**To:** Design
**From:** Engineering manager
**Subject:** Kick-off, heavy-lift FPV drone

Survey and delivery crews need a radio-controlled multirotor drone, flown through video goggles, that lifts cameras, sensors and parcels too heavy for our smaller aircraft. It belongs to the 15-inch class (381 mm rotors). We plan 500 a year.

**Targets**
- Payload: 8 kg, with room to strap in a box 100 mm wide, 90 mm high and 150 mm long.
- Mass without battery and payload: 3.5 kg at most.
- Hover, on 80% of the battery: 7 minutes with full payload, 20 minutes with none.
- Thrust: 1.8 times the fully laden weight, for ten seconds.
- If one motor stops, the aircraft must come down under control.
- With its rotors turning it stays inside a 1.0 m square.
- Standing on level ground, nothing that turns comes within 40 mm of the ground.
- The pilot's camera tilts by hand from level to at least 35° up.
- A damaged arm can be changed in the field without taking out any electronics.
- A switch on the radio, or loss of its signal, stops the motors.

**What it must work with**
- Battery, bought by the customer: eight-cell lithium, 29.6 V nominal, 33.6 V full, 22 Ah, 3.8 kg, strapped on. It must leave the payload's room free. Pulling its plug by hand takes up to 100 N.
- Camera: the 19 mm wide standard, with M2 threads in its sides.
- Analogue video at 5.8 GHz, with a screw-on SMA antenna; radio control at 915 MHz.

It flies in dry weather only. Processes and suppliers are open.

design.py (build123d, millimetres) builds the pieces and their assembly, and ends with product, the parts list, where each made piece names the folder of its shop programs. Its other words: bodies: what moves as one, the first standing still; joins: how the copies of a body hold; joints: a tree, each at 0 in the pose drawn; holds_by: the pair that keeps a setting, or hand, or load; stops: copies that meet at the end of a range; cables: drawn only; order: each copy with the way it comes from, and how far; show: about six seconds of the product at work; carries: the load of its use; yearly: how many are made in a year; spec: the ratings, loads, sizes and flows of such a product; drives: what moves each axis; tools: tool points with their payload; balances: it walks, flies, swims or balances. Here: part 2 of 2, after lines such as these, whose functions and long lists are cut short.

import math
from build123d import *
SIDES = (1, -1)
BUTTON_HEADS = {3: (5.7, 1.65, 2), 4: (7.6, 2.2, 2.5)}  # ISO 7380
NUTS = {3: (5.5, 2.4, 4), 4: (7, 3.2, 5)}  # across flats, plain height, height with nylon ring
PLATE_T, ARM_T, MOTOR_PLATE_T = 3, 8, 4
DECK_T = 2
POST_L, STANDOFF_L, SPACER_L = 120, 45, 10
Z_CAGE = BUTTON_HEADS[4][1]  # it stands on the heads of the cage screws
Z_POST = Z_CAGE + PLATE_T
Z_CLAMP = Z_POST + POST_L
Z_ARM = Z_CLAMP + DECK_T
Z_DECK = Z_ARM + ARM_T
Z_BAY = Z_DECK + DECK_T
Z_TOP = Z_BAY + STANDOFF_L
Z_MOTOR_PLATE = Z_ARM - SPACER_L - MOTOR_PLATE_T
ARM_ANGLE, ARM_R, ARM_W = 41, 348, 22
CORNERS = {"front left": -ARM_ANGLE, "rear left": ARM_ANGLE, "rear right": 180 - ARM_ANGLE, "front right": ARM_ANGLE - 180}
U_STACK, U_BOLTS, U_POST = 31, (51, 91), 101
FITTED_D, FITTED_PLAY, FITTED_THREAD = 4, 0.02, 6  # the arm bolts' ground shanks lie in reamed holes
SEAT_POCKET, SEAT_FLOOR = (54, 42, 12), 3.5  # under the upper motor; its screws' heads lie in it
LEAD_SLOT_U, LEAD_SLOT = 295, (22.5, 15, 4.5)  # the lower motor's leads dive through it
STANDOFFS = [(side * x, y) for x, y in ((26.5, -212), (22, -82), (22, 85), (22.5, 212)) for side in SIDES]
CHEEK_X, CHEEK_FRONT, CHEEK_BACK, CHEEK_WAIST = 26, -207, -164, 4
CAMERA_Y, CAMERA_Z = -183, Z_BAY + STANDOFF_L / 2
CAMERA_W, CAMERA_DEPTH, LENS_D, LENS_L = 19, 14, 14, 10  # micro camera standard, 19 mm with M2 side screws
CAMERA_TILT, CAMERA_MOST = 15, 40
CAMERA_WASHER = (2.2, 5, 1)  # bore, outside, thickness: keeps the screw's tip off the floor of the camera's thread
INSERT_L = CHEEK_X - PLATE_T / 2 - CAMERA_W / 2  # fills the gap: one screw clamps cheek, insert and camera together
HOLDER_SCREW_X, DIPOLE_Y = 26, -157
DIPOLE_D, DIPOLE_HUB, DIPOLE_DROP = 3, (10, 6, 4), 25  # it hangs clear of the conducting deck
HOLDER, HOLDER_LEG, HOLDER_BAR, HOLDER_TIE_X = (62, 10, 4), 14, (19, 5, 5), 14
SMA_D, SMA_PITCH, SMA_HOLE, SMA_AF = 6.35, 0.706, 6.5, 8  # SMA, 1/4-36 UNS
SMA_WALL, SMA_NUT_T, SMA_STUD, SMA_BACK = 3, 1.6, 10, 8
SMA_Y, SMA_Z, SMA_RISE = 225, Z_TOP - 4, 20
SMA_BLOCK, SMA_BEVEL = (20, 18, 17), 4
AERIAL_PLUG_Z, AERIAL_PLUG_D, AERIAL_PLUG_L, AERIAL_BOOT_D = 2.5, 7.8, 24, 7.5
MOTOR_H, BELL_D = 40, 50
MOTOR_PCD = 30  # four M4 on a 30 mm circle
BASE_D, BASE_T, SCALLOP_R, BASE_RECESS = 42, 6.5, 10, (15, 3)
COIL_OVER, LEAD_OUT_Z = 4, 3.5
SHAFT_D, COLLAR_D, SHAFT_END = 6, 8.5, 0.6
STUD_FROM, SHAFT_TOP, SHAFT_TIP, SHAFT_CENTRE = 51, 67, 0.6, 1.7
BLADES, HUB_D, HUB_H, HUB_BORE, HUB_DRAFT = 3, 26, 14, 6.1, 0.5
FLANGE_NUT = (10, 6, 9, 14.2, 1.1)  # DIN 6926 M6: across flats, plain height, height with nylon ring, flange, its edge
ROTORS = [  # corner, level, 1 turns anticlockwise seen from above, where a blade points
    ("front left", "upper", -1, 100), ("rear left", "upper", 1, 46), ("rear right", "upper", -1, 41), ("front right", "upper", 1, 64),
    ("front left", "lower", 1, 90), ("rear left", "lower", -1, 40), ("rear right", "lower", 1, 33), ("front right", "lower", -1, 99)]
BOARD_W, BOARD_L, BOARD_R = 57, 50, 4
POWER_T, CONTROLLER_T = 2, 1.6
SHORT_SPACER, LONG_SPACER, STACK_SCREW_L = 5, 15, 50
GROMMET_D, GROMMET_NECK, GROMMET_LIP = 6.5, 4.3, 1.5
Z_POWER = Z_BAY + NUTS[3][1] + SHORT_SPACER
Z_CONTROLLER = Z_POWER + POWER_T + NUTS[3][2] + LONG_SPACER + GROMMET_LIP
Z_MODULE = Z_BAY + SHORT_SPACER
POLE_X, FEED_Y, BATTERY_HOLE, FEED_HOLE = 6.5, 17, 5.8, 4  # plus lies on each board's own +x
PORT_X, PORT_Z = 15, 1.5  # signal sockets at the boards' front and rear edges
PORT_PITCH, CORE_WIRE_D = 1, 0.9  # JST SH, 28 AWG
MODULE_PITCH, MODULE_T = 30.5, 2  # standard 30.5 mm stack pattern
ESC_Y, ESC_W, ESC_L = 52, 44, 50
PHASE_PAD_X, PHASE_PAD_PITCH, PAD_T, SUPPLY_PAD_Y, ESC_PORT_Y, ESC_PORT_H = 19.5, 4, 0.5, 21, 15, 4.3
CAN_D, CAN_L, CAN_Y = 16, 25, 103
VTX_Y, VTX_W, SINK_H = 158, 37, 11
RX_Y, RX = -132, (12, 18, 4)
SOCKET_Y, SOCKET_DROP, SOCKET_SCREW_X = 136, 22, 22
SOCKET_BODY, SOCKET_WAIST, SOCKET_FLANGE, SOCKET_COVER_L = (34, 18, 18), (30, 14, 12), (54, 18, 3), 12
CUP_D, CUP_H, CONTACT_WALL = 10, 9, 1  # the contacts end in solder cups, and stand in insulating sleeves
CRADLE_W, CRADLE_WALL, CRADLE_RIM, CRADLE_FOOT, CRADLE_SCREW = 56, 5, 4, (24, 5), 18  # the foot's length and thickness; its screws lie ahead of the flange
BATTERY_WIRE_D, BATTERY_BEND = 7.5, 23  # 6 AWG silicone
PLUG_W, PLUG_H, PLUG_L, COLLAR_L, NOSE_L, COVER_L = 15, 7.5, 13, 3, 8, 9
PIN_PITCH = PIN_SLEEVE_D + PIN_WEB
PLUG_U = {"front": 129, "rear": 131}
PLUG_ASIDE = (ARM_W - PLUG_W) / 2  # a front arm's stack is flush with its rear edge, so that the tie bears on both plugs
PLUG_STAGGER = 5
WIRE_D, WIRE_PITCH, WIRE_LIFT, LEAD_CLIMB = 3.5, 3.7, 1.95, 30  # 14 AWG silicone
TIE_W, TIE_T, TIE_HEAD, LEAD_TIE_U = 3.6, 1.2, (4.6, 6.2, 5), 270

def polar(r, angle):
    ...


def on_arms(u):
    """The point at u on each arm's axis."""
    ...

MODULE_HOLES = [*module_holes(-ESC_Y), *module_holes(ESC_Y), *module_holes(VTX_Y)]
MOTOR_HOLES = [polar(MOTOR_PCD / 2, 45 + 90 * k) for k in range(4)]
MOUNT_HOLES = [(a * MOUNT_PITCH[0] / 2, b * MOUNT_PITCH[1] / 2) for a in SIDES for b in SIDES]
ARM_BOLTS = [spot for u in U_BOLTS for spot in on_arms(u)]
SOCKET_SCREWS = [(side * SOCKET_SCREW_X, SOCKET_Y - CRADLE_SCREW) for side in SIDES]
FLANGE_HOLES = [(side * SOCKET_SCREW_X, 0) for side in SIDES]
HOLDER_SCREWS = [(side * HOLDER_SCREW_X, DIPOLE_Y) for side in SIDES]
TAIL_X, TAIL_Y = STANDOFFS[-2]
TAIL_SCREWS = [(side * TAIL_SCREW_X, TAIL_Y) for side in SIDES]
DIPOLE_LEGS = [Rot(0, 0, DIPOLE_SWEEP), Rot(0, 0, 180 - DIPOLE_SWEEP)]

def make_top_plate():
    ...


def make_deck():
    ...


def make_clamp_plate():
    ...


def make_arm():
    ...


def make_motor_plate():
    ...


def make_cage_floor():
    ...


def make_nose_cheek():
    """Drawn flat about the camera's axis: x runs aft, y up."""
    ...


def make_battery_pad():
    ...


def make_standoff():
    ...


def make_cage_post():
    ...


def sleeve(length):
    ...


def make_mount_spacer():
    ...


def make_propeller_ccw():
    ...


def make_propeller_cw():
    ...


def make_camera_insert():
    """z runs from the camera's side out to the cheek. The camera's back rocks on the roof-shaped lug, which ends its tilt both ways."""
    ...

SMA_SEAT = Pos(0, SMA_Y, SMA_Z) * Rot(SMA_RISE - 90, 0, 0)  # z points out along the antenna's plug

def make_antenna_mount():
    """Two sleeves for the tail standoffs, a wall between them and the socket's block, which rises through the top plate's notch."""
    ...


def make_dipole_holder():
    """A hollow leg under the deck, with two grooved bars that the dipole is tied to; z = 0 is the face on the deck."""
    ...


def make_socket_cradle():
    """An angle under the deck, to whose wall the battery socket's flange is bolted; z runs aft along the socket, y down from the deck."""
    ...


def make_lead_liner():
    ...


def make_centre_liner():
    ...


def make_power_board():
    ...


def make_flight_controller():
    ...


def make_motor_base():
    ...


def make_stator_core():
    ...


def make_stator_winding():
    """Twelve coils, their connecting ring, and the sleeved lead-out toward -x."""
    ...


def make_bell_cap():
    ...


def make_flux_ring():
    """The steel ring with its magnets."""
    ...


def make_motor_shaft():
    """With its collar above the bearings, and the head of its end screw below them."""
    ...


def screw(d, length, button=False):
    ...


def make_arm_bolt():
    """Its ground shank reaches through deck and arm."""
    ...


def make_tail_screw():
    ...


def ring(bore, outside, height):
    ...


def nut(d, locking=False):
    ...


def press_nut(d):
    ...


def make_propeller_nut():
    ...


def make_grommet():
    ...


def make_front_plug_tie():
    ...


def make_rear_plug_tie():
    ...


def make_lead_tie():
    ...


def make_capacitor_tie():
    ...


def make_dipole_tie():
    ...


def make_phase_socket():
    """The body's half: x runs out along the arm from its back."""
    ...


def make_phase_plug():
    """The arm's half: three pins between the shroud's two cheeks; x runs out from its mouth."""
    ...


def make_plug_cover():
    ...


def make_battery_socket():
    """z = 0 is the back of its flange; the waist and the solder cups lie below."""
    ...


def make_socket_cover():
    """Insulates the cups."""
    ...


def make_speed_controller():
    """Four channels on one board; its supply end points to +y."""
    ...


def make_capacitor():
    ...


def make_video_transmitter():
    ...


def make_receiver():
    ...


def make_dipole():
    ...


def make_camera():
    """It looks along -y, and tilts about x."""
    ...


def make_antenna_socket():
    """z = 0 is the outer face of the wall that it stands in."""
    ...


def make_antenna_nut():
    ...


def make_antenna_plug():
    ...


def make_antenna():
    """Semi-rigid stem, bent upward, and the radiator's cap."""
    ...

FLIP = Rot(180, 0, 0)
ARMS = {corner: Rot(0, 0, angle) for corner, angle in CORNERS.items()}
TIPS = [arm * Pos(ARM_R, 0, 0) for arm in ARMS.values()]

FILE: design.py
MOTORS = [tip * Pos(0, 0, Z_DECK) for tip in TIPS] + [tip * Pos(0, 0, Z_MOTOR_PLATE) * FLIP for tip in TIPS]
HUBS = [Pos((motor * Pos(0, 0, MOTOR_H + HUB_H / 2)).position) * Rot(0, 0, blade) for motor, (*_, blade) in zip(MOTORS, ROTORS)]
CAMERA = Pos(0, CAMERA_Y, CAMERA_Z)
CAMERA_SIDES = [Rot(0, side * 90, 0) * Pos(0, 0, CAMERA_W / 2) for side in SIDES]
TILTED = CAMERA * Rot(-CAMERA_TILT, 0, 0)
SOCKET = Pos(0, SOCKET_Y, Z_DECK - SOCKET_DROP) * Rot(-90, 0, 0)
DIPOLE = Pos(0, DIPOLE_Y, Z_DECK - DIPOLE_DROP)
ENDS = [Rot(0, 0, 180), Rot(0, 0, 0)]  # front, rear: +y points away from the centre


def outer_side(corner):
    """The sign of v on the side of an arm that faces the nose or the tail."""
    return -1 if corner in ("front left", "rear right") else 1


def plug_spot(corner, level):
    """u, v and z of a phase socket's back: the front arms carry theirs stacked, the rear arms side by side."""
    upper = level == "upper"
    if corner.startswith("front"):
        return PLUG_U["front"], -outer_side(corner) * PLUG_ASIDE, Z_DECK + upper * PLUG_H
    return PLUG_U["rear"] + upper * PLUG_STAGGER, outer_side(corner) * (-1 if upper else 1) * PLUG_W / 2, Z_DECK


PLUGS = [ARMS[corner] * Pos(plug_spot(corner, level)) for corner, level, *_ in ROTORS]
ACROSS_ARM = Rot(0, 0, 90) * Rot(90, 0, 0)  # a tie's axis along u


def tie_place(corner, u):
    return ARMS[corner] * Pos(u, 0, Z_DECK) * Rot(0, 0, 90 + 90 * outer_side(corner)) * ACROSS_ARM


def plug_ties(end):
    u = PLUG_U[end] + COLLAR_L + PLUG_L + (COVER_L + (PLUG_STAGGER if end == "rear" else 0)) / 2
    return [tie_place(corner, u) for corner in CORNERS if corner.startswith(end)]


def at(spots, z, turn=Rot(0, 0, 0)):
    return [Pos(x, y, z) * turn for x, y in spots]


# ---------------------------------------------------------------- cables

def via(place, point, heading, body="frame"):
    """A point of a cable's way, and its heading there, both given in the frame of place."""
    spot = (place * Pos(point)).position
    ahead = (place * Pos(Vector(point) + Vector(heading).normalized())).position - spot
    return [body, [round(v, 2) for v in spot], [round(v, 3) for v in ahead]]


def cable(d, colour, *through):
    return {"d": d, "finish": colour + " rubber", "through": list(through)}


HERE, OUT, IN, RISE, FALL, AFT, FORE = Pos(0, 0, 0), (1, 0, 0), (-1, 0, 0), (0, 0, 1), (0, 0, -1), (0, 1, 0), (0, -1, 0)


def motor_leads(corner, level):
    """From the plug's pins along the arm, in two layers, to the winding's lead-out."""
    arm, (u, v, z) = ARMS[corner], plug_spot(corner, level)
    u, z, winding = u + COLLAR_L + PLUG_L, z + PLUG_H / 2, ARM_R - BASE_D / 2
    lane, merged = (Z_DECK + WIRE_LIFT + WIRE_PITCH, u + 80) if level == "upper" else (Z_DECK + WIRE_LIFT, u + 45)
    for k in (-1, 0, 1):
        pin, side = v + k * PIN_PITCH, k * WIRE_PITCH
        way = [via(arm, (u, pin, z), OUT), via(arm, (u + COVER_L + PLUG_STAGGER, pin, z), OUT), via(arm, (merged, side, lane), OUT),
               via(arm, (LEAD_SLOT_U - LEAD_SLOT[0] / 2 - 1, side, lane), OUT)]
        if level == "upper":
            if z < lane:  # on a rear arm they climb to their layer before they cross the lower motor's leads
                way.insert(2, via(arm, (u + LEAD_CLIMB, pin, lane), OUT))
            way += [via(arm, (winding, side, Z_DECK + LEAD_OUT_Z), OUT)]
        else:
            way += [via(arm, (LEAD_SLOT_U + 5, side, Z_ARM - 1), (1, 0, -1.4)), via(arm, (winding - 6, side, Z_MOTOR_PLATE - LEAD_OUT_Z), OUT),
                    via(arm, (winding, side, Z_MOTOR_PLATE - LEAD_OUT_Z), OUT)]
        yield cable(WIRE_D, "black", *way)


def controller_leads(corner, level):
    """From the socket's cups, past the arm bolts on the deck's ear, to three pads of the speed controller."""
    arm, (u, v, z) = ARMS[corner], plug_spot(corner, level)
    bundle = 1 if level == "lower" else -1  # the lower motor's leads take the side toward nose or tail
    side = bundle * outer_side(corner)
    sx, sy = (math.copysign(1, c) for c in polar(1, CORNERS[corner]))
    for k in (-1, 0, 1):
        lane = side * (BUTTON_HEADS[4][0] / 2 + WIRE_LIFT + (k + 1) * PHASE_PAD_PITCH)
        pad_y, pad_z = sy * (ESC_Y + bundle * (k + 1.5) * PHASE_PAD_PITCH), Z_MODULE + MODULE_T + PAD_T + WIRE_D / 2
        yield cable(WIRE_D, "black", via(arm, (u, v + side * k * PIN_PITCH, z + PLUG_H / 2), IN), via(arm, (U_POST, lane, Z_BAY + WIRE_LIFT + 0.3), IN),
                    via(arm, (U_BOLTS[1] - 2, lane, Z_BAY + WIRE_LIFT + 0.3), IN), via(HERE, (sx * (ESC_W / 2 + 8), pad_y, pad_z), (-sx, 0, 0)),
                    via(HERE, (sx * PHASE_PAD_X, pad_y, pad_z), (-sx, 0, 0)))


def supply_leads():
    pad_y, pad_z, arch = ESC_Y + SUPPLY_PAD_Y, Z_MODULE + MODULE_T + PAD_T, Z_CONTROLLER - 1
    low, cups = Z_DECK - SOCKET_DROP, -SOCKET_WAIST[2] - CUP_H
    for side, colour in zip(SIDES, ("red", "black")):
        x = side * POLE_X
        bend = [via(HERE, (x, BATTERY_BEND - across, low + BATTERY_BEND - down), (0, -down, across))
                for down, across in (polar(BATTERY_BEND, angle) for angle in (0, 45, 90))]
        yield cable(BATTERY_WIRE_D, colour, via(SOCKET, (x, 0, cups), FALL), via(SOCKET, (x, 0, cups - 8), FALL), *bend, via(HERE, (x, 0, Z_POWER), RISE))
        yield cable(5, colour, via(HERE, (x, FEED_Y, Z_POWER + POWER_T), RISE), via(HERE, (x, FEED_Y + 20, arch), AFT),
                    via(HERE, (x, pad_y - 20, arch), AFT), via(HERE, (x, pad_y, pad_z), FALL))  # 10 AWG
        # The front speed controller is turned round, so its pair crosses, plus above minus
        yield cable(5, colour, via(HERE, (x, -FEED_Y, Z_POWER + POWER_T), RISE), via(HERE, (x, -FEED_Y - 21, arch + (side + 1) / 2), FORE),
                    via(HERE, (0, 17 - pad_y, arch + 3 * side), (-0.4 * side, -1, -0.2)), via(ENDS[0], (x, pad_y, pad_z), FALL))
        for end in ENDS:
            yield cable(1, colour, via(end, (side * 3.75, CAN_Y - CAN_L / 2, Z_BAY + CAN_D / 2), FORE),
                        via(end, (x, pad_y + 3, pad_z + 0.5), FORE))  # the capacitor's sleeved leg


def harness(end, colours, *through):
    """Cores side by side, from pin 1 on, out of a socket at the front (-1) or rear (1) edge; an empty pin has no colour."""
    for pin, colour in enumerate(colours):
        shift = end * PORT_PITCH * ((len(colours) - 1) / 2 - pin)
        if colour:
            yield cable(CORE_WIRE_D, colour, *[[body, [round(x + shift, 2), y, z], ahead] for body, (x, y, z), ahead in through])


def signal_leads():
    edge, z, low = BOARD_L / 2, Z_CONTROLLER + CONTROLLER_T + PORT_Z, Z_POWER + POWER_T + PORT_Z
    vtx_y, vtx_z, rx_z = VTX_Y - VTX_W / 2, Z_MODULE + MODULE_T + PORT_Z, Z_BAY + RX[2] / 2
    for end, place in zip((-1, 1), ENDS):
        yield from harness(end, ("black", None, "white", "white", "white", "white", "yellow", "blue"), via(place, (0, edge, z), AFT),
                           via(place, (0, ESC_Y - ESC_PORT_Y, z - 12), FALL), via(place, (0, ESC_Y - ESC_PORT_Y, Z_MODULE + MODULE_T + ESC_PORT_H), FALL))
    yield from harness(1, ("white", "black", "black", "red"), via(HERE, (-PORT_X, edge, low), AFT), via(HERE, (-PORT_X, edge + 12, (z + low) / 2), RISE),
                       via(HERE, (-PORT_X, edge, z), FORE))  # 5 V and pack voltage
    yield from harness(1, ("red", "red", None, "black", "black"), via(HERE, (PORT_X, edge, low), AFT), via(HERE, (PORT_X, ESC_Y, low + 6), AFT),
                       via(HERE, (PORT_X, CAN_Y, low + 6), AFT), via(HERE, (5, vtx_y, vtx_z), AFT))  # 12 V
    yield from harness(1, ("yellow", "black", "white"), via(HERE, (PORT_X, edge, z), AFT), via(HERE, (PORT_X, ESC_Y, z), AFT),
                       via(HERE, (2, CAN_Y + 10, Z_BAY + CAN_D + 6), (-0.3, 1, -0.5)), via(HERE, (-4, vtx_y, vtx_z), AFT))  # video out
    yield from harness(-1, ("red", "black", "white", "yellow"), via(HERE, (PORT_X, -edge, z), FORE), via(HERE, (PORT_X, -CAN_Y + 18, Z_BAY + 18), (0, -1, -0.5)),
                       via(HERE, (PORT_X, -CAN_Y - 6, rx_z + 5), (-0.2, -1, -0.4)), via(HERE, (2, RX_Y + RX[1] / 2, rx_z), (-0.6, -1, 0)))  # receiver
    yield from harness(-1, ("yellow", "black", "red"), via(HERE, (-PORT_X, -edge, z), FORE), via(HERE, (-PORT_X, -CAN_Y, z), FORE),
                       via(HERE, (-8, RX_Y - RX[1] / 2, Z_BAY + 12), FORE), via(TILTED, (0, CAMERA_DEPTH / 2, 0), FORE, "camera"))
    yield cable(1.2, "grey", via(HERE, (0, RX_Y - RX[1] / 2, rx_z), FORE), via(HERE, (0, DIPOLE_Y + 5, Z_BAY + 4), FORE),
                via(HERE, (0, DIPOLE_Y, Z_BAY - 1), FALL), via(DIPOLE, (0, 0, 0), FALL))
    yield cable(2, "copper", via(HERE, (0, VTX_Y + VTX_W / 2, vtx_z), AFT), via(HERE, (0, VTX_Y + VTX_W / 2 + 12, CAMERA_Z - 2), (0, 0.3, 1)),
                via(SMA_SEAT, (0, 0, -SMA_BLOCK[2] - 4), RISE), via(SMA_SEAT, (0, 0, -SMA_WALL - SMA_BACK), RISE))


if __name__ == "__main__":
    arm, standoff, post, spacer, cheek, insert = make_arm(), make_standoff(), make_cage_post(), make_mount_spacer(), make_nose_cheek(), make_camera_insert()
    motor_plate, base, core, winding = make_motor_plate(), make_motor_base(), make_stator_core(), make_stator_winding()
    cap, flux_ring, shaft = make_bell_cap(), make_flux_ring(), make_motor_shaft()
    propeller_cw, propeller_ccw, propeller_nut = make_propeller_cw(), make_propeller_ccw(), make_propeller_nut()
    socket, plug, cover, esc, capacitor = make_phase_socket(), make_phase_plug(), make_plug_cover(), make_speed_controller(), make_capacitor()
    front_tie, rear_tie, lead_tie, capacitor_tie = make_front_plug_tie(), make_rear_plug_tie(), make_lead_tie(), make_capacitor_tie()
    short_spacer, long_spacer, grommet, camera_washer = sleeve(SHORT_SPACER), sleeve(LONG_SPACER), make_grommet(), ring(*CAMERA_WASHER)
    plate_screw, arm_bolt, post_bolt, holder_screw = screw(4, 10, True), make_arm_bolt(), screw(4, 20, True), screw(4, 14, True)
    motor_screw, mount_bolt, stack_screw, tail_screw = screw(4, 10), screw(3, 28), screw(3, STACK_SCREW_L), make_tail_screw()
    flange_screw, module_screw, socket_screw, camera_screw = screw(3, 14, True), screw(3, 12, True), screw(3, 10, True), screw(2, 22)
    press_nut_m3, press_nut_m4, stack_nut, lock_nut_m3, lock_nut_m4 = press_nut(3), press_nut(4), nut(3), nut(3, True), nut(4, True)
    lead_liner, dipole_tie, root_spacer = make_lead_liner(), make_dipole_tie(), sleeve(ARM_T)
    stack, posts = on_arms(U_STACK), on_arms(U_POST)

    assembly = Compound(children=[
        Pos(0, 0, Z_CAGE) * make_cage_floor(),  # Cage floor-1
        Pos(0, 0, Z_POST) * make_battery_pad(),  # Battery pad-1
        *[place * post for place in at(posts, Z_POST)],  # Cage post
        *[place * plate_screw for place in at(posts, Z_CAGE, FLIP)],  # Cage screw
        Pos(0, 0, Z_CLAMP) * make_clamp_plate(),  # Clamp plate-1
        *[place * press_nut_m4 for place in at(ARM_BOLTS, Z_CLAMP, FLIP)],  # Arm nut
        *[place * root_spacer for place in at(stack, Z_ARM)],  # Root spacer
        *[place * Pos(0, 0, Z_ARM) * arm for place in ARMS.values()],  # Arm
        Pos(0, 0, Z_DECK) * make_deck(),  # Deck-1
        Pos(0, 0, Z_BAY) * make_centre_liner(),  # Centre liner-1
        *[place * Pos(LEAD_SLOT_U, 0, Z_ARM) * FLIP * lead_liner for place in ARMS.values()],  # Lead liner
        *[place * press_nut_m3 for place in at(SOCKET_SCREWS, Z_BAY)],  # Socket nut
        SOCKET * make_socket_cradle(),  # Socket cradle-1
        SOCKET * make_battery_socket(),  # Battery socket-1
        SOCKET * make_socket_cover(),  # Socket cover-1
        *[SOCKET * place * flange_screw for place in at(FLANGE_HOLES, SOCKET_FLANGE[2])],  # Flange screw
        *[SOCKET * place * lock_nut_m3 for place in at(FLANGE_HOLES, -CRADLE_WALL, FLIP)],  # Flange nut
        *[place * socket_screw for place in at(SOCKET_SCREWS, Z_DECK - CRADLE_FOOT[1], FLIP)],  # Socket screw
        *[place * arm_bolt for place in at(ARM_BOLTS, Z_BAY)],  # Arm bolt
        *[place * post_bolt for place in at(posts, Z_BAY)],  # Post bolt
        *[place * standoff for place in at(STANDOFFS, Z_BAY)],  # Standoff
        *[place * plate_screw for place in at(STANDOFFS, Z_DECK, FLIP)],  # Deck screw
        Pos(0, 0, Z_TOP) * make_top_plate(),  # Top plate-1
        *[place * plate_screw for place in at(STANDOFFS, Z_TOP + PLATE_T)],  # Top screw
        *[tip * Pos(0, 0, Z_MOTOR_PLATE) * motor_plate for tip in TIPS],  # Motor plate
        *[tip * place * spacer for tip in TIPS for place in at(MOUNT_HOLES, Z_ARM - SPACER_L)],  # Mount spacer
        *[tip * place * mount_bolt for tip in TIPS for place in at(MOUNT_HOLES, Z_DECK)],  # Mount bolt
        *[tip * place * lock_nut_m3 for tip in TIPS for place in at(MOUNT_HOLES, Z_MOTOR_PLATE, FLIP)],  # Mount nut
        *[tip * place * motor_screw for tip in TIPS for place in at(MOTOR_HOLES, Z_DECK - SEAT_FLOOR, FLIP)],  # Upper motor screw
        *[tip * place * motor_screw for tip in TIPS for place in at(MOTOR_HOLES, Z_ARM - SPACER_L)],  # Lower motor screw
        *[motor * base for motor in MOTORS],  # Motor base
        *[motor * core for motor in MOTORS],  # Stator core
        *[motor * winding for motor in MOTORS],  # Stator winding
        *[motor * shaft for motor in MOTORS],  # Motor shaft
        *[motor * cap for motor in MOTORS],  # Bell cap
        *[motor * flux_ring for motor in MOTORS],  # Flux ring
        *[hub * propeller_cw for hub, rotor in zip(HUBS, ROTORS) if rotor[2] < 0],  # Propeller CW
        *[hub * propeller_ccw for hub, rotor in zip(HUBS, ROTORS) if rotor[2] > 0],  # Propeller CCW
        *[motor * Pos(0, 0, MOTOR_H + HUB_H) * propeller_nut for motor in MOTORS],  # Propeller nut
        *[place * socket for place in PLUGS],  # Phase socket
        *[place * Pos(COLLAR_L, 0, 0) * plug for place in PLUGS],  # Phase plug
        *[place * Pos(COLLAR_L + PLUG_L, 0, 0) * cover for place in PLUGS],  # Plug cover
        *[place * front_tie for place in plug_ties("front")],  # Front plug tie
        *[place * rear_tie for place in plug_ties("rear")],  # Rear plug tie
        *[tie_place(corner, LEAD_TIE_U) * lead_tie for corner in CORNERS],  # Lead tie
        *[place * stack_screw for place in at(stack, Z_CLAMP, FLIP)],  # Stack screw
        *[place * stack_nut for place in at(stack, Z_BAY)],  # Stack nut
        *[place * short_spacer for place in at(stack, Z_POWER - SHORT_SPACER)],  # Lower stack spacer
        Pos(0, 0, Z_POWER) * make_power_board(),  # Power board-1
        *[place * lock_nut_m3 for place in at(stack, Z_POWER + POWER_T)],  # Power board nut
        *[place * long_spacer for place in at(stack, Z_POWER + POWER_T + NUTS[3][2])],  # Upper stack spacer
        *[place * grommet for place in at(stack, Z_CONTROLLER)],  # Grommet
        Pos(0, 0, Z_CONTROLLER) * make_flight_controller(),  # Flight controller-1
        *[place * lock_nut_m3 for place in at(stack, Z_CONTROLLER + CONTROLLER_T + GROMMET_LIP)],  # Stack lock nut
        *[place * press_nut_m3 for place in at(MODULE_HOLES, Z_DECK, FLIP)],  # Module nut
        *[place * short_spacer for place in at(MODULE_HOLES, Z_BAY)],  # Module spacer
        *[end * Pos(0, ESC_Y, Z_MODULE) * esc for end in ENDS],  # Speed controller
        Pos(0, VTX_Y, Z_MODULE) * make_video_transmitter(),  # Video transmitter-1
        *[place * module_screw for place in at(MODULE_HOLES, Z_MODULE + MODULE_T)],  # Module screw
        *[end * Pos(0, CAN_Y, Z_BAY + CAN_D / 2) * Rot(-90, 0, 0) * capacitor for end in ENDS],  # Capacitor
        *[Pos(0, -end * CAN_Y, Z_BAY + CAN_D / 2) * Rot(0, 0, 180) * Rot(90, 0, 0) * capacitor_tie for end in SIDES],  # Capacitor tie
        Pos(0, RX_Y, Z_BAY) * make_receiver(),  # Receiver-1
        DIPOLE * make_dipole(),  # Dipole-1
        *[DIPOLE * leg * Pos(HOLDER_TIE_X, 0, -DIPOLE_HUB[2] / 2) * ACROSS_ARM * dipole_tie for leg in DIPOLE_LEGS],  # Dipole tie
        Pos(0, DIPOLE_Y, Z_DECK) * make_dipole_holder(),  # Dipole holder-1
        *[place * holder_screw for place in at(HOLDER_SCREWS, Z_BAY)],  # Holder screw
        *[place * lock_nut_m4 for place in at(HOLDER_SCREWS, Z_DECK - HOLDER[2], FLIP)],  # Holder nut
        *[CAMERA * Pos(side * CHEEK_X - PLATE_T / 2, 0, 0) * ACROSS_ARM * cheek for side in SIDES],  # Nose cheek
        *[CAMERA * Rot(-CAMERA_MOST / 2, 0, 0) * side * insert for side in CAMERA_SIDES],  # Camera insert
        TILTED * make_camera(),  # Camera-1
        *[TILTED * side * Pos(0, 0, INSERT_L + PLATE_T) * camera_washer for side in CAMERA_SIDES],  # Camera washer
        *[TILTED * side * Pos(0, 0, INSERT_L + PLATE_T + CAMERA_WASHER[2]) * camera_screw for side in CAMERA_SIDES],  # Camera screw
        Pos(0, TAIL_Y, Z_BAY) * make_antenna_mount(),  # Antenna mount-1
        *[place * tail_screw for place in at(TAIL_SCREWS, Z_DECK, FLIP)],  # Tail screw
        SMA_SEAT * make_antenna_socket(),  # Antenna socket-1
        SMA_SEAT * make_antenna_nut(),  # Antenna nut-1
        SMA_SEAT * make_antenna_plug(),  # Antenna plug-1
        SMA_SEAT * make_antenna(),  # Antenna-1
    ])


# ---------------------------------------------------------------- product

def copies(piece, count, group=0):
    """The names of count copies of a piece: the first lot of them, or a later one."""
    return [f"{piece}-{group * count + k + 1}" for k in range(count)]


def thread(male, d, pitch, start, end):
    return {"male": male, "d": d, "pitch": pitch, "from": list(start), "to": list(end)}


def made(folder, material, finish, **more):
    return {"folder": folder, "material": material, "finish": finish, **more}


def bought(name, material, finish, grams, **more):
    return {"bought": name, "material": material, "finish": finish, "grams": grams, **more}


def standard(name, finish="stainless steel"):
    return {"bought": name, "finish": finish}


def put(names, way=RISE, travel=30):
    return {"put": [names] if isinstance(names, str) else names, "from": [round(v, 4) for v in way], "travel": travel}


def tied(names):
    return {"put": names, "in_place": "tied"}


ROTOR_NAMES = [f"{corner} {level} rotor" for corner, level, *_ in ROTORS]
PROPELLERS = [f"Propeller {'CCW' if r[2] > 0 else 'CW'}-{sum(q[2] == r[2] for q in ROTORS[:k + 1])}" for k, r in enumerate(ROTORS)]
PLUG_TIES = ["Front plug tie-1", "Rear plug tie-1", "Rear plug tie-2", "Front plug tie-2"]


def rotor_body(k):
    return [*[f"{piece}-{k + 1}" for piece in ("Motor shaft", "Bell cap", "Flux ring", "Propeller nut")], PROPELLERS[k]]


def motor_parts(n):
    return [f"{piece}-{n}" for piece in ("Motor base", "Stator core", "Stator winding", "Motor shaft", "Bell cap", "Flux ring")]

def along_arm(k, way):
    """Outward (1) or inward (-1) along an arm."""
    return *polar(way, list(CORNERS.values())[k]), 0


def arm_steps(k):
    """One arm with both motors, their plugs and ties."""
    n = k + 1
    plugs = [step for m in (n + 4, n) for step in (put(f"Plug cover-{m}"), put(f"Phase plug-{m}", along_arm(k, -1), 10))]
    return [{"group": f"lower mount {n}", "steps": [{"put": [f"Motor plate-{n}"]}, put(motor_parts(n + 4), FALL), put(copies("Lower motor screw", 4, k))]},
            {"group": f"arm {n}", "steps": [
                {"put": [f"Arm-{n}"]}, put(f"Lead liner-{n}", FALL), put(motor_parts(n)), put(copies("Upper motor screw", 4, k), FALL),
                put(copies("Mount bolt", 4, k), RISE, 45), put(copies("Mount spacer", 4, k), FALL), put(f"@lower mount {n}", FALL), put(copies("Mount nut", 4, k), FALL, 12),
                *plugs, tied([PLUG_TIES[k], f"Lead tie-{n}"])]}]


ANTENNA_WAY = (0, *polar(1, SMA_RISE))
ARM_ALLOY, DECK_ALLOY = "aluminium 7075-T6", "aluminium 6061-T6"
LAMINATE = "phenolic laminate"
WEAVE, BLACK_ALLOY, BLACK_PLASTIC = "#232326 plastic", "black anodised", "black plastic"
MOTOR = "brushless outrunner motor 4215, 480 KV, 8S, open bell, 42 A, 75 A peak, 14 AWG leads, shaft 6, serrated propeller seat, balanced G2.5"
PHASE_PLUG = "three-pin bullet plug pair with wire cover, 15 x 7.5, 3.5 mm pins, 45 A, 80 A peak"
BATTERY_SOCKET = "anti-spark two-pole battery socket with screw flange and wire cover, 34 x 18, 10 mm contacts, 180 A, 450 A peak"
ANTENNA = "5.8 GHz circular antenna, 220 mm, SMA plug"
PIGTAIL = "SMA bulkhead socket with nut and MMCX pigtail"
TIE = bought("cable tie 3.6 x 140, nylon, 180 N", "pa66", BLACK_PLASTIC, 0.5, flexible=True)
SHORT = bought("aluminium round spacer M3 x 5, plain, outside 6", "aluminium", "plain aluminium", 0.27)

product = {
    "name": "Heavy-lift coaxial FPV multirotor, 15-inch",
    "yearly": 500,
    "pieces": {
        "Top plate": made("top_plate", LAMINATE, WEAVE),
        "Deck": made("deck", DECK_ALLOY, BLACK_ALLOY),
        "Clamp plate": made("clamp_plate", DECK_ALLOY, BLACK_ALLOY),
        "Arm": made("arm", ARM_ALLOY, BLACK_ALLOY),
        "Motor plate": made("motor_plate", LAMINATE, WEAVE),
        "Nose cheek": made("nose_cheek", LAMINATE, WEAVE),
        "Cage floor": made("cage_floor", LAMINATE, WEAVE),
        "Battery pad": made("battery_pad", "rubber EPDM", "black rubber"),
        "Cage post": made("cage_post", "aluminium 6061-T6", BLACK_ALLOY),
        "Standoff": made("standoff", "aluminium 6061-T6", BLACK_ALLOY),
        "Mount spacer": made("mount_spacer", "aluminium 6061-T6", BLACK_ALLOY),
        # Each propeller is balanced after drilling, by sanding the face of its heavy blade
        "Propeller CW": made("propeller_cw", "PA6-GF30", "#2e3033 plastic"),
        "Propeller CCW": made("propeller_ccw", "PA6-GF30", "#2e3033 plastic"),
        "Camera insert": made("camera_insert", "PA12", BLACK_PLASTIC),
        "Antenna mount": made("antenna_mount", "PA12", BLACK_PLASTIC),
        "Dipole holder": made("dipole_holder", "PA12", BLACK_PLASTIC),
        "Socket cradle": made("socket_cradle", "PA12", BLACK_PLASTIC),
        "Lead liner": made("lead_liner", "PA12", BLACK_PLASTIC),
        "Centre liner": made("centre_liner", "PA12", BLACK_PLASTIC),
        "Power board": made("power_board", "FR4", BLACK_PLASTIC),
        "Flight controller": made("flight_controller", "FR4", BLACK_PLASTIC),
        "Motor base": bought(MOTOR, "aluminium 7075", BLACK_ALLOY, 27.5, threads=[thread(False, 4, 0.7, (x, y, 0), (x, y, BASE_T)) for x, y in MOTOR_HOLES]),
        "Stator core": bought(MOTOR, "silicon steel", "dark grey paint", 70),
        "Stator winding": bought(MOTOR, "copper", "#3b2419 paint", 38),
        "Bell cap": bought(MOTOR, "aluminium 7075", BLACK_ALLOY, 15.5),
        "Flux ring": bought(MOTOR, "steel and neodymium", "black paint", 63.5),
        "Motor shaft": bought(MOTOR, "stainless steel 420", "stainless steel", 19, threads=[thread(True, SHAFT_D, 1, (0, 0, SHAFT_TOP), (0, 0, STUD_FROM))]),
        # Tightened to 3 N m: 21 MPa under its flange
        "Propeller nut": bought("flanged lock nut M6 with nylon insert, class 8, DIN 6926", "steel, class 8", "blackened steel", 4,
                                threads=[thread(False, SHAFT_D, 1, (0, 0, 0), (0, 0, FLANGE_NUT[2]))]),
        "Cage screw": standard("ISO7380 M4x10"),
        "Deck screw": standard("ISO7380 M4x10"),
        "Top screw": standard("ISO7380 M4x10"),
        # 110 N at a tip shears each face of the root with 3.3 kN. At 4 kN a bolt, friction holds to twice the laden hover; beyond it the shanks bear on deck and arm
        "Arm bolt": bought("button head fitted screw M4 x 16, ground shank 4 h8 x 10, class 10.9", "steel, class 10.9", "zinc steel", 1.9,
                           threads=[thread(True, FITTED_D, 0.7, (0, 0, -DECK_T - ARM_T), (0, 0, -DECK_T - ARM_T - FITTED_THREAD))]),
        "Post bolt": standard("ISO7380 M4x20"),
        "Arm nut": standard("CLINCH M4", "zinc steel"),
        "Root spacer": bought("aluminium round spacer M3 x 8, plain, outside 6", "aluminium", "plain aluminium", 0.44),
        "Upper motor screw": standard("ISO4762 M4x10", "blackened steel"),
        "Lower motor screw": standard("ISO4762 M4x10", "blackened steel"),
        "Mount bolt": standard("ISO4762 M3x28"),
        "Mount nut": standard("ISO10511 M3"),
        "Socket screw": standard("ISO7380 M3x10", "blackened steel"),
        "Socket nut": standard("CLINCH M3", "zinc steel"),
        "Flange screw": standard("ISO7380 M3x14", "blackened steel"),
        "Flange nut": standard("ISO10511 M3"),
        "Tail screw": standard("TAPPING 2.9x9.5", "blackened steel"),
        "Stack screw": bought("socket cap screw M3 x 50, fully threaded, A2", "stainless steel", "stainless steel", 2.8,
                              threads=[thread(True, 3, 0.5, (0, 0, 0), (0, 0, -STACK_SCREW_L))]),
        "Stack nut": standard("ISO4032 M3"),
        "Power board nut": standard("ISO10511 M3"),
        "Stack lock nut": standard("ISO10511 M3"),
        "Lower stack spacer": SHORT,
        "Upper stack spacer": bought("aluminium round spacer M3 x 15, plain, outside 6", "aluminium", "plain aluminium", 0.8),
        "Grommet": bought("silicone damping grommet M3 for a 1.6 mm board", "silicone", "black rubber", 0.1),
        "Module screw": standard("ISO7380 M3x12", "blackened steel"),
        "Module nut": standard("CLINCH M3", "zinc steel"),
        "Module spacer": SHORT,
        "Holder screw": standard("ISO7380 M4x14"),
        "Holder nut": standard("ISO10511 M4"),
        "Camera washer": bought("thick flat washer M2, 2.2 x 5 x 1", "steel", "blackened steel", 0.12),
        "Camera screw": bought("socket cap screw M2 x 22 with nylon locking patch", "steel", "blackened steel", 0.6,
                               threads=[thread(True, 2, 0.4, (0, 0, -6), (0, 0, -22))]),
        "Battery socket": bought(BATTERY_SOCKET, "nylon and brass", BLACK_PLASTIC, 34),
        "Socket cover": bought(BATTERY_SOCKET, "nylon", BLACK_PLASTIC, 5),
        "Speed controller": bought("four-channel brushless speed controller, 4S to 8S, 4 x 80 A, 120 A peak, 50 x 44, "
                                   "with a shunt and a current limit on each channel, set to 72 A", "FR4", "#15171a plastic", 28),
        "Capacitor": bought("low-ESR electrolytic capacitor 1000 uF 63 V, 16 x 25", "aluminium", BLACK_PLASTIC, 8),
        "Video transmitter": bought("analogue video transmitter 5.8 GHz, 2.5 W, 12 V, with heat sink", "aluminium", BLACK_ALLOY, 24),
        "Receiver": bought("ExpressLRS receiver 915 MHz, 5 V, sleeved", "FR4", BLACK_PLASTIC, 1.5),
        "Dipole": bought("915 MHz half-wave dipole, two legs of 78, with U.FL lead", "plastic", BLACK_PLASTIC, 4),
        "Camera": bought("low-light FPV camera, 19 mm, 5 V", "plastic and glass", BLACK_PLASTIC, 6,
                         threads=[thread(False, 2, 0.4, (side * CAMERA_W / 2, 0, 0), (side * (CAMERA_W / 2 - 4), 0, 0)) for side in SIDES]),
        "Phase socket": bought(PHASE_PLUG, "nylon and brass", "#e0b43c plastic", 2.5),
        "Phase plug": bought(PHASE_PLUG, "nylon and brass", "#e0b43c plastic", 3),
        "Plug cover": bought(PHASE_PLUG, "nylon", BLACK_PLASTIC, 0.6),
        "Front plug tie": TIE, "Rear plug tie": TIE, "Lead tie": TIE, "Capacitor tie": TIE, "Dipole tie": TIE,
        "Antenna socket": bought(PIGTAIL, "brass", "brass", 3, threads=[thread(True, SMA_D, SMA_PITCH, (0, 0, SMA_STUD - SMA_WALL), (0, 0, -1))]),
        "Antenna nut": bought("SMA panel nut 1/4-36", "brass", "brass", 0.4, threads=[thread(False, SMA_D, SMA_PITCH, (0, 0, 0), (0, 0, SMA_NUT_T))]),
        "Antenna plug": bought(ANTENNA, "brass", "nickel", 4, threads=[thread(False, SMA_D, SMA_PITCH, (0, 0, AERIAL_PLUG_Z), (0, 0, SMA_STUD - SMA_WALL))]),
        "Antenna": bought(ANTENNA, "coaxial cable and ABS", BLACK_PLASTIC, 12),
    },
    "bodies": {"frame": ["Deck-1"], **{name: rotor_body(k) for k, name in enumerate(ROTOR_NAMES)}, "camera": ["Camera-1", *copies("Camera screw", 2), *copies("Camera washer", 2)]},
    # Every screw that ends in metal without a lock nut or a locking patch is set with medium thread locker
    "joins": [
        *[[name, "Clamp plate-1", "press"] for name in copies("Arm nut", 8)],
        *[[name, "Deck-1", "press"] for name in copies("Module nut", 12) + copies("Socket nut", 2)],
        *[[PLUG_TIES[k % 4], f"Plug cover-{k + 1}", "tie"] for k in range(len(ROTORS))],
        *[[f"Plug cover-{k + 1}", f"Phase plug-{k + 1}", "snap"] for k in range(len(ROTORS))],
        *[[f"Phase socket-{k + 1}", f"Phase plug-{k + 1}", "press"] for k in range(len(ROTORS))],  # the sprung pins grip their sleeves
        *[[tie, f"Arm-{k + 1}", "tie"] for k in range(4) for tie in (PLUG_TIES[k], f"Lead tie-{k + 1}")],
        *[[f"Capacitor tie-{n}", held, "tie"] for n in (1, 2) for held in (f"Capacitor-{n}", "Deck-1")],
        *[[tie, held, "tie"] for tie in copies("Dipole tie", 2) for held in ("Dipole-1", "Dipole holder-1")],
        *[[f"Lead liner-{n}", f"Arm-{n}", "glue"] for n in (1, 2, 3, 4)], ["Centre liner-1", "Deck-1", "glue"],
        ["Battery pad-1", "Cage floor-1", "glue"],
        ["Receiver-1", "Deck-1", "glue"],  # double-sided foam tape
    ],
    "joints": [
        *[{"name": name, "type": "hinge", "on": "frame", "moves": name, "at": list(motor.position), "axis": [0, 0, rotor[2]]}
          for name, motor, rotor in zip(ROTOR_NAMES, MOTORS, ROTORS)],
        {"name": "camera tilt", "type": "hinge", "on": "frame", "moves": "camera", "at": list(CAMERA.position), "axis": [-1, 0, 0],
         "range": [-CAMERA_TILT, CAMERA_MOST - CAMERA_TILT], "holds_by": ["Camera insert-1", "Camera-1"]},  # a finger turns it against the screws' friction
    ],
    "stops": [{"joint": "camera tilt", "at": tilt - CAMERA_TILT, "between": ["Camera-1", "Camera insert-1"]} for tilt in (0, CAMERA_MOST)],
    # The drives are sized for coaxial pairs, whose lower rotor works in the upper one's wash: 41 A steady, and 72 A for ten seconds.
    # Two limits are set: each channel of the speed controllers holds its motor to 72 A, and the flight controller's motor outputs end at 22 V,
    # by the pack's voltage as it measures it. Under its propeller a motor stays below 9000 rpm.
    "drives": [{"joint": name, "by": [f"Stator core-{k + 1}", f"Flux ring-{k + 1}"], "rated": 0.8, "peak": 1.4, "speed": 54000}
               for k, name in enumerate(ROTOR_NAMES)],
    "tools": [{"on": "Cage floor-1", "at": [0, 0, Z_POST], "payload_kg": 8}],
    "balances": True,
    # Pack rail: 8S lithium pack (sold apart, 25C for the full payload), 29.6 V, 33.6 V full; up to 45 A unladen and 135 A laden in a hover, 440 A at peak torque.
    #   Battery socket, 6 AWG leads, power board. As on all such aircraft the drives have no fuse; the flight controller watches voltage and current.
    #   From there a 10 AWG pair to each speed controller (the front pair crossed), with a 1000 uF capacitor on its pads.
    #   The front controller drives the four front motors, the rear one the four rear motors: an 80 A channel with its own shunt, three 14 AWG leads and a 45 A plug each.
    # 12 V rail: fused step-down converter on the power board, 1.2 A; its own lead to the video transmitter, on the only five-way plug.
    # 5 V rail: fused step-down converter on the power board, 0.8 A; a four-way lead to the flight controller, which feeds camera and receiver through their harnesses.
    # 3.3 V rail: regulator on the flight controller, 0.2 A, for the processor, gyroscope, barometer and log memory.
    # Signals: an eight-way harness from the flight controller to each speed controller (four motor outputs, current, telemetry), video from the camera
    #   through the flight controller to the transmitter, a coaxial pigtail to the tail antenna and another from the receiver to its dipole.
    # No brakes, encoders or stop button: a radio switch or loss of signal disarms the drives, and pulling the pack's plug isolates them.
    "cables": [*[lead for corner, level, *_ in ROTORS for leads in (motor_leads, controller_leads) for lead in leads(corner, level)],
               *supply_leads(), *signal_leads()],
    "order": [
        *[step for k in range(4) for step in arm_steps(k)],
        {"group": "cage", "steps": [{"put": ["Cage floor-1"]}, put("Battery pad-1"), put(copies("Cage post", 4)), put(copies("Cage screw", 4), FALL)]},
        {"group": "deck", "steps": [
            {"put": ["Deck-1"]}, put(copies("Module nut", 12), FALL), put(copies("Socket nut", 2)), put(copies("Standoff", 8)), put(copies("Deck screw", 8), FALL),
            put("Dipole holder-1", FALL), put(copies("Holder screw", 2)), put(copies("Holder nut", 2), FALL), put("Dipole-1", FALL), tied(copies("Dipole tie", 2))]},
        {"group": "battery socket", "steps": [
            {"put": ["Socket cradle-1"]}, put("Battery socket-1", AFT), put(copies("Flange screw", 2), AFT), put(copies("Flange nut", 2), FORE, 8), put("Socket cover-1", FORE)]},
        {"group": "nose", "steps": [
            {"put": ["Camera-1"]},
            *[put(f"{piece}-{n}", way) for n, way in ((1, OUT), (2, IN)) for piece in ("Camera insert", "Nose cheek", "Camera washer", "Camera screw")]]},
        {"group": "tail", "steps": [{"put": ["Antenna mount-1"]}, put("Antenna socket-1", [-v for v in ANTENNA_WAY]), put("Antenna nut-1", ANTENNA_WAY)]},
        {"group": "flight controller", "steps": [{"put": ["Flight controller-1"]}, put(copies("Grommet", 4), RISE, 10)]},
        {"put": ["Clamp plate-1"]}, put(copies("Arm nut", 8), FALL), put(copies("Stack screw", 4), FALL, 60), put(copies("Root spacer", 4), RISE, 55),
        put("@deck", RISE, 55), put(copies("Stack nut", 4), RISE, 50), put("Centre liner-1"),
        # Each arm slides in between the two plates, and is bolted before the next one comes
        *[step for k in range(4) for step in (put(f"@arm {k + 1}", along_arm(k, 1), 100), put([f"Arm bolt-{k + 1}", f"Arm bolt-{k + 5}"]))],
        put("@cage", FALL), put(copies("Post bolt", 4)),
        put(copies("Module spacer", 12)), put(copies("Lower stack spacer", 4), RISE, 50), put(["Video transmitter-1", "Receiver-1"], RISE, 50),
        # Power board, speed controllers, capacitors, phase sockets and the two battery leads are soldered into one loom on a preheated bench
        put(["Power board-1", *copies("Speed controller", 2), *copies("Capacitor", 2)], RISE, 50),
        put(copies("Module screw", 12)), put(copies("Power board nut", 4), RISE, 50), tied(copies("Capacitor tie", 2)),
        *[put(f"Phase socket-{n}", along_arm(k, -1), 12) for k in range(4) for n in (k + 5, k + 1)],
        # The battery leads' free ends go down through the liner, and are soldered into the socket's cups outside the frame
        put("@battery socket", FALL), put(copies("Socket screw", 2), FALL),
        put(copies("Upper stack spacer", 4), RISE, 50), put("@flight controller"), put(copies("Stack lock nut", 4)),
        put("@nose", RISE, 55), put("@tail", RISE, 55), put(copies("Tail screw", 2), FALL), put("Top plate-1"), put(copies("Top screw", 8)),
        put(["Antenna plug-1", "Antenna-1"], ANTENNA_WAY),
        put(PROPELLERS[:4]), put(copies("Propeller nut", 4)), put(PROPELLERS[4:], FALL), put(copies("Propeller nut", 4, 1), FALL),
    ],
    "show": [
        {"move": {"camera tilt": CAMERA_MOST - CAMERA_TILT}, "seconds": 1},
        {"move": {name: 360 for name in ROTOR_NAMES}, "seconds": 1.5},
        {"move": {name: 3600 for name in ROTOR_NAMES}, "seconds": 3.5, "steady": True},
    ],
    # The 3.8 kg pack rides on the top plate, on its own pad and straps, and leaves the cage to the 8 kg payload: 145 wide, 100 high and open at both ends.
    # The cage's floor bears both, for a pack that shares it with a small, dense load. Straps pass through the slots of either plate
    "carries": [{"on": ["Cage floor-1"], "newtons": 116}, {"on": ["Top plate-1"], "newtons": 38}],
    "spec": {"grams": 3500, "volts": 29.6, "mates": [["Motor base-1", f"PCD {MOTOR_PCD}"], ["Motor shaft-1", "M6"]],
             "loads": [{"on": "Arm-1", "newtons": 110, "way": list(RISE), "at": [round(v, 2) for v in MOTORS[0].position]},
                       {"on": "Battery socket-1", "newtons": 100, "way": list(AFT), "at": list(SOCKET.position)}]},  # pulling the pack's plug
}
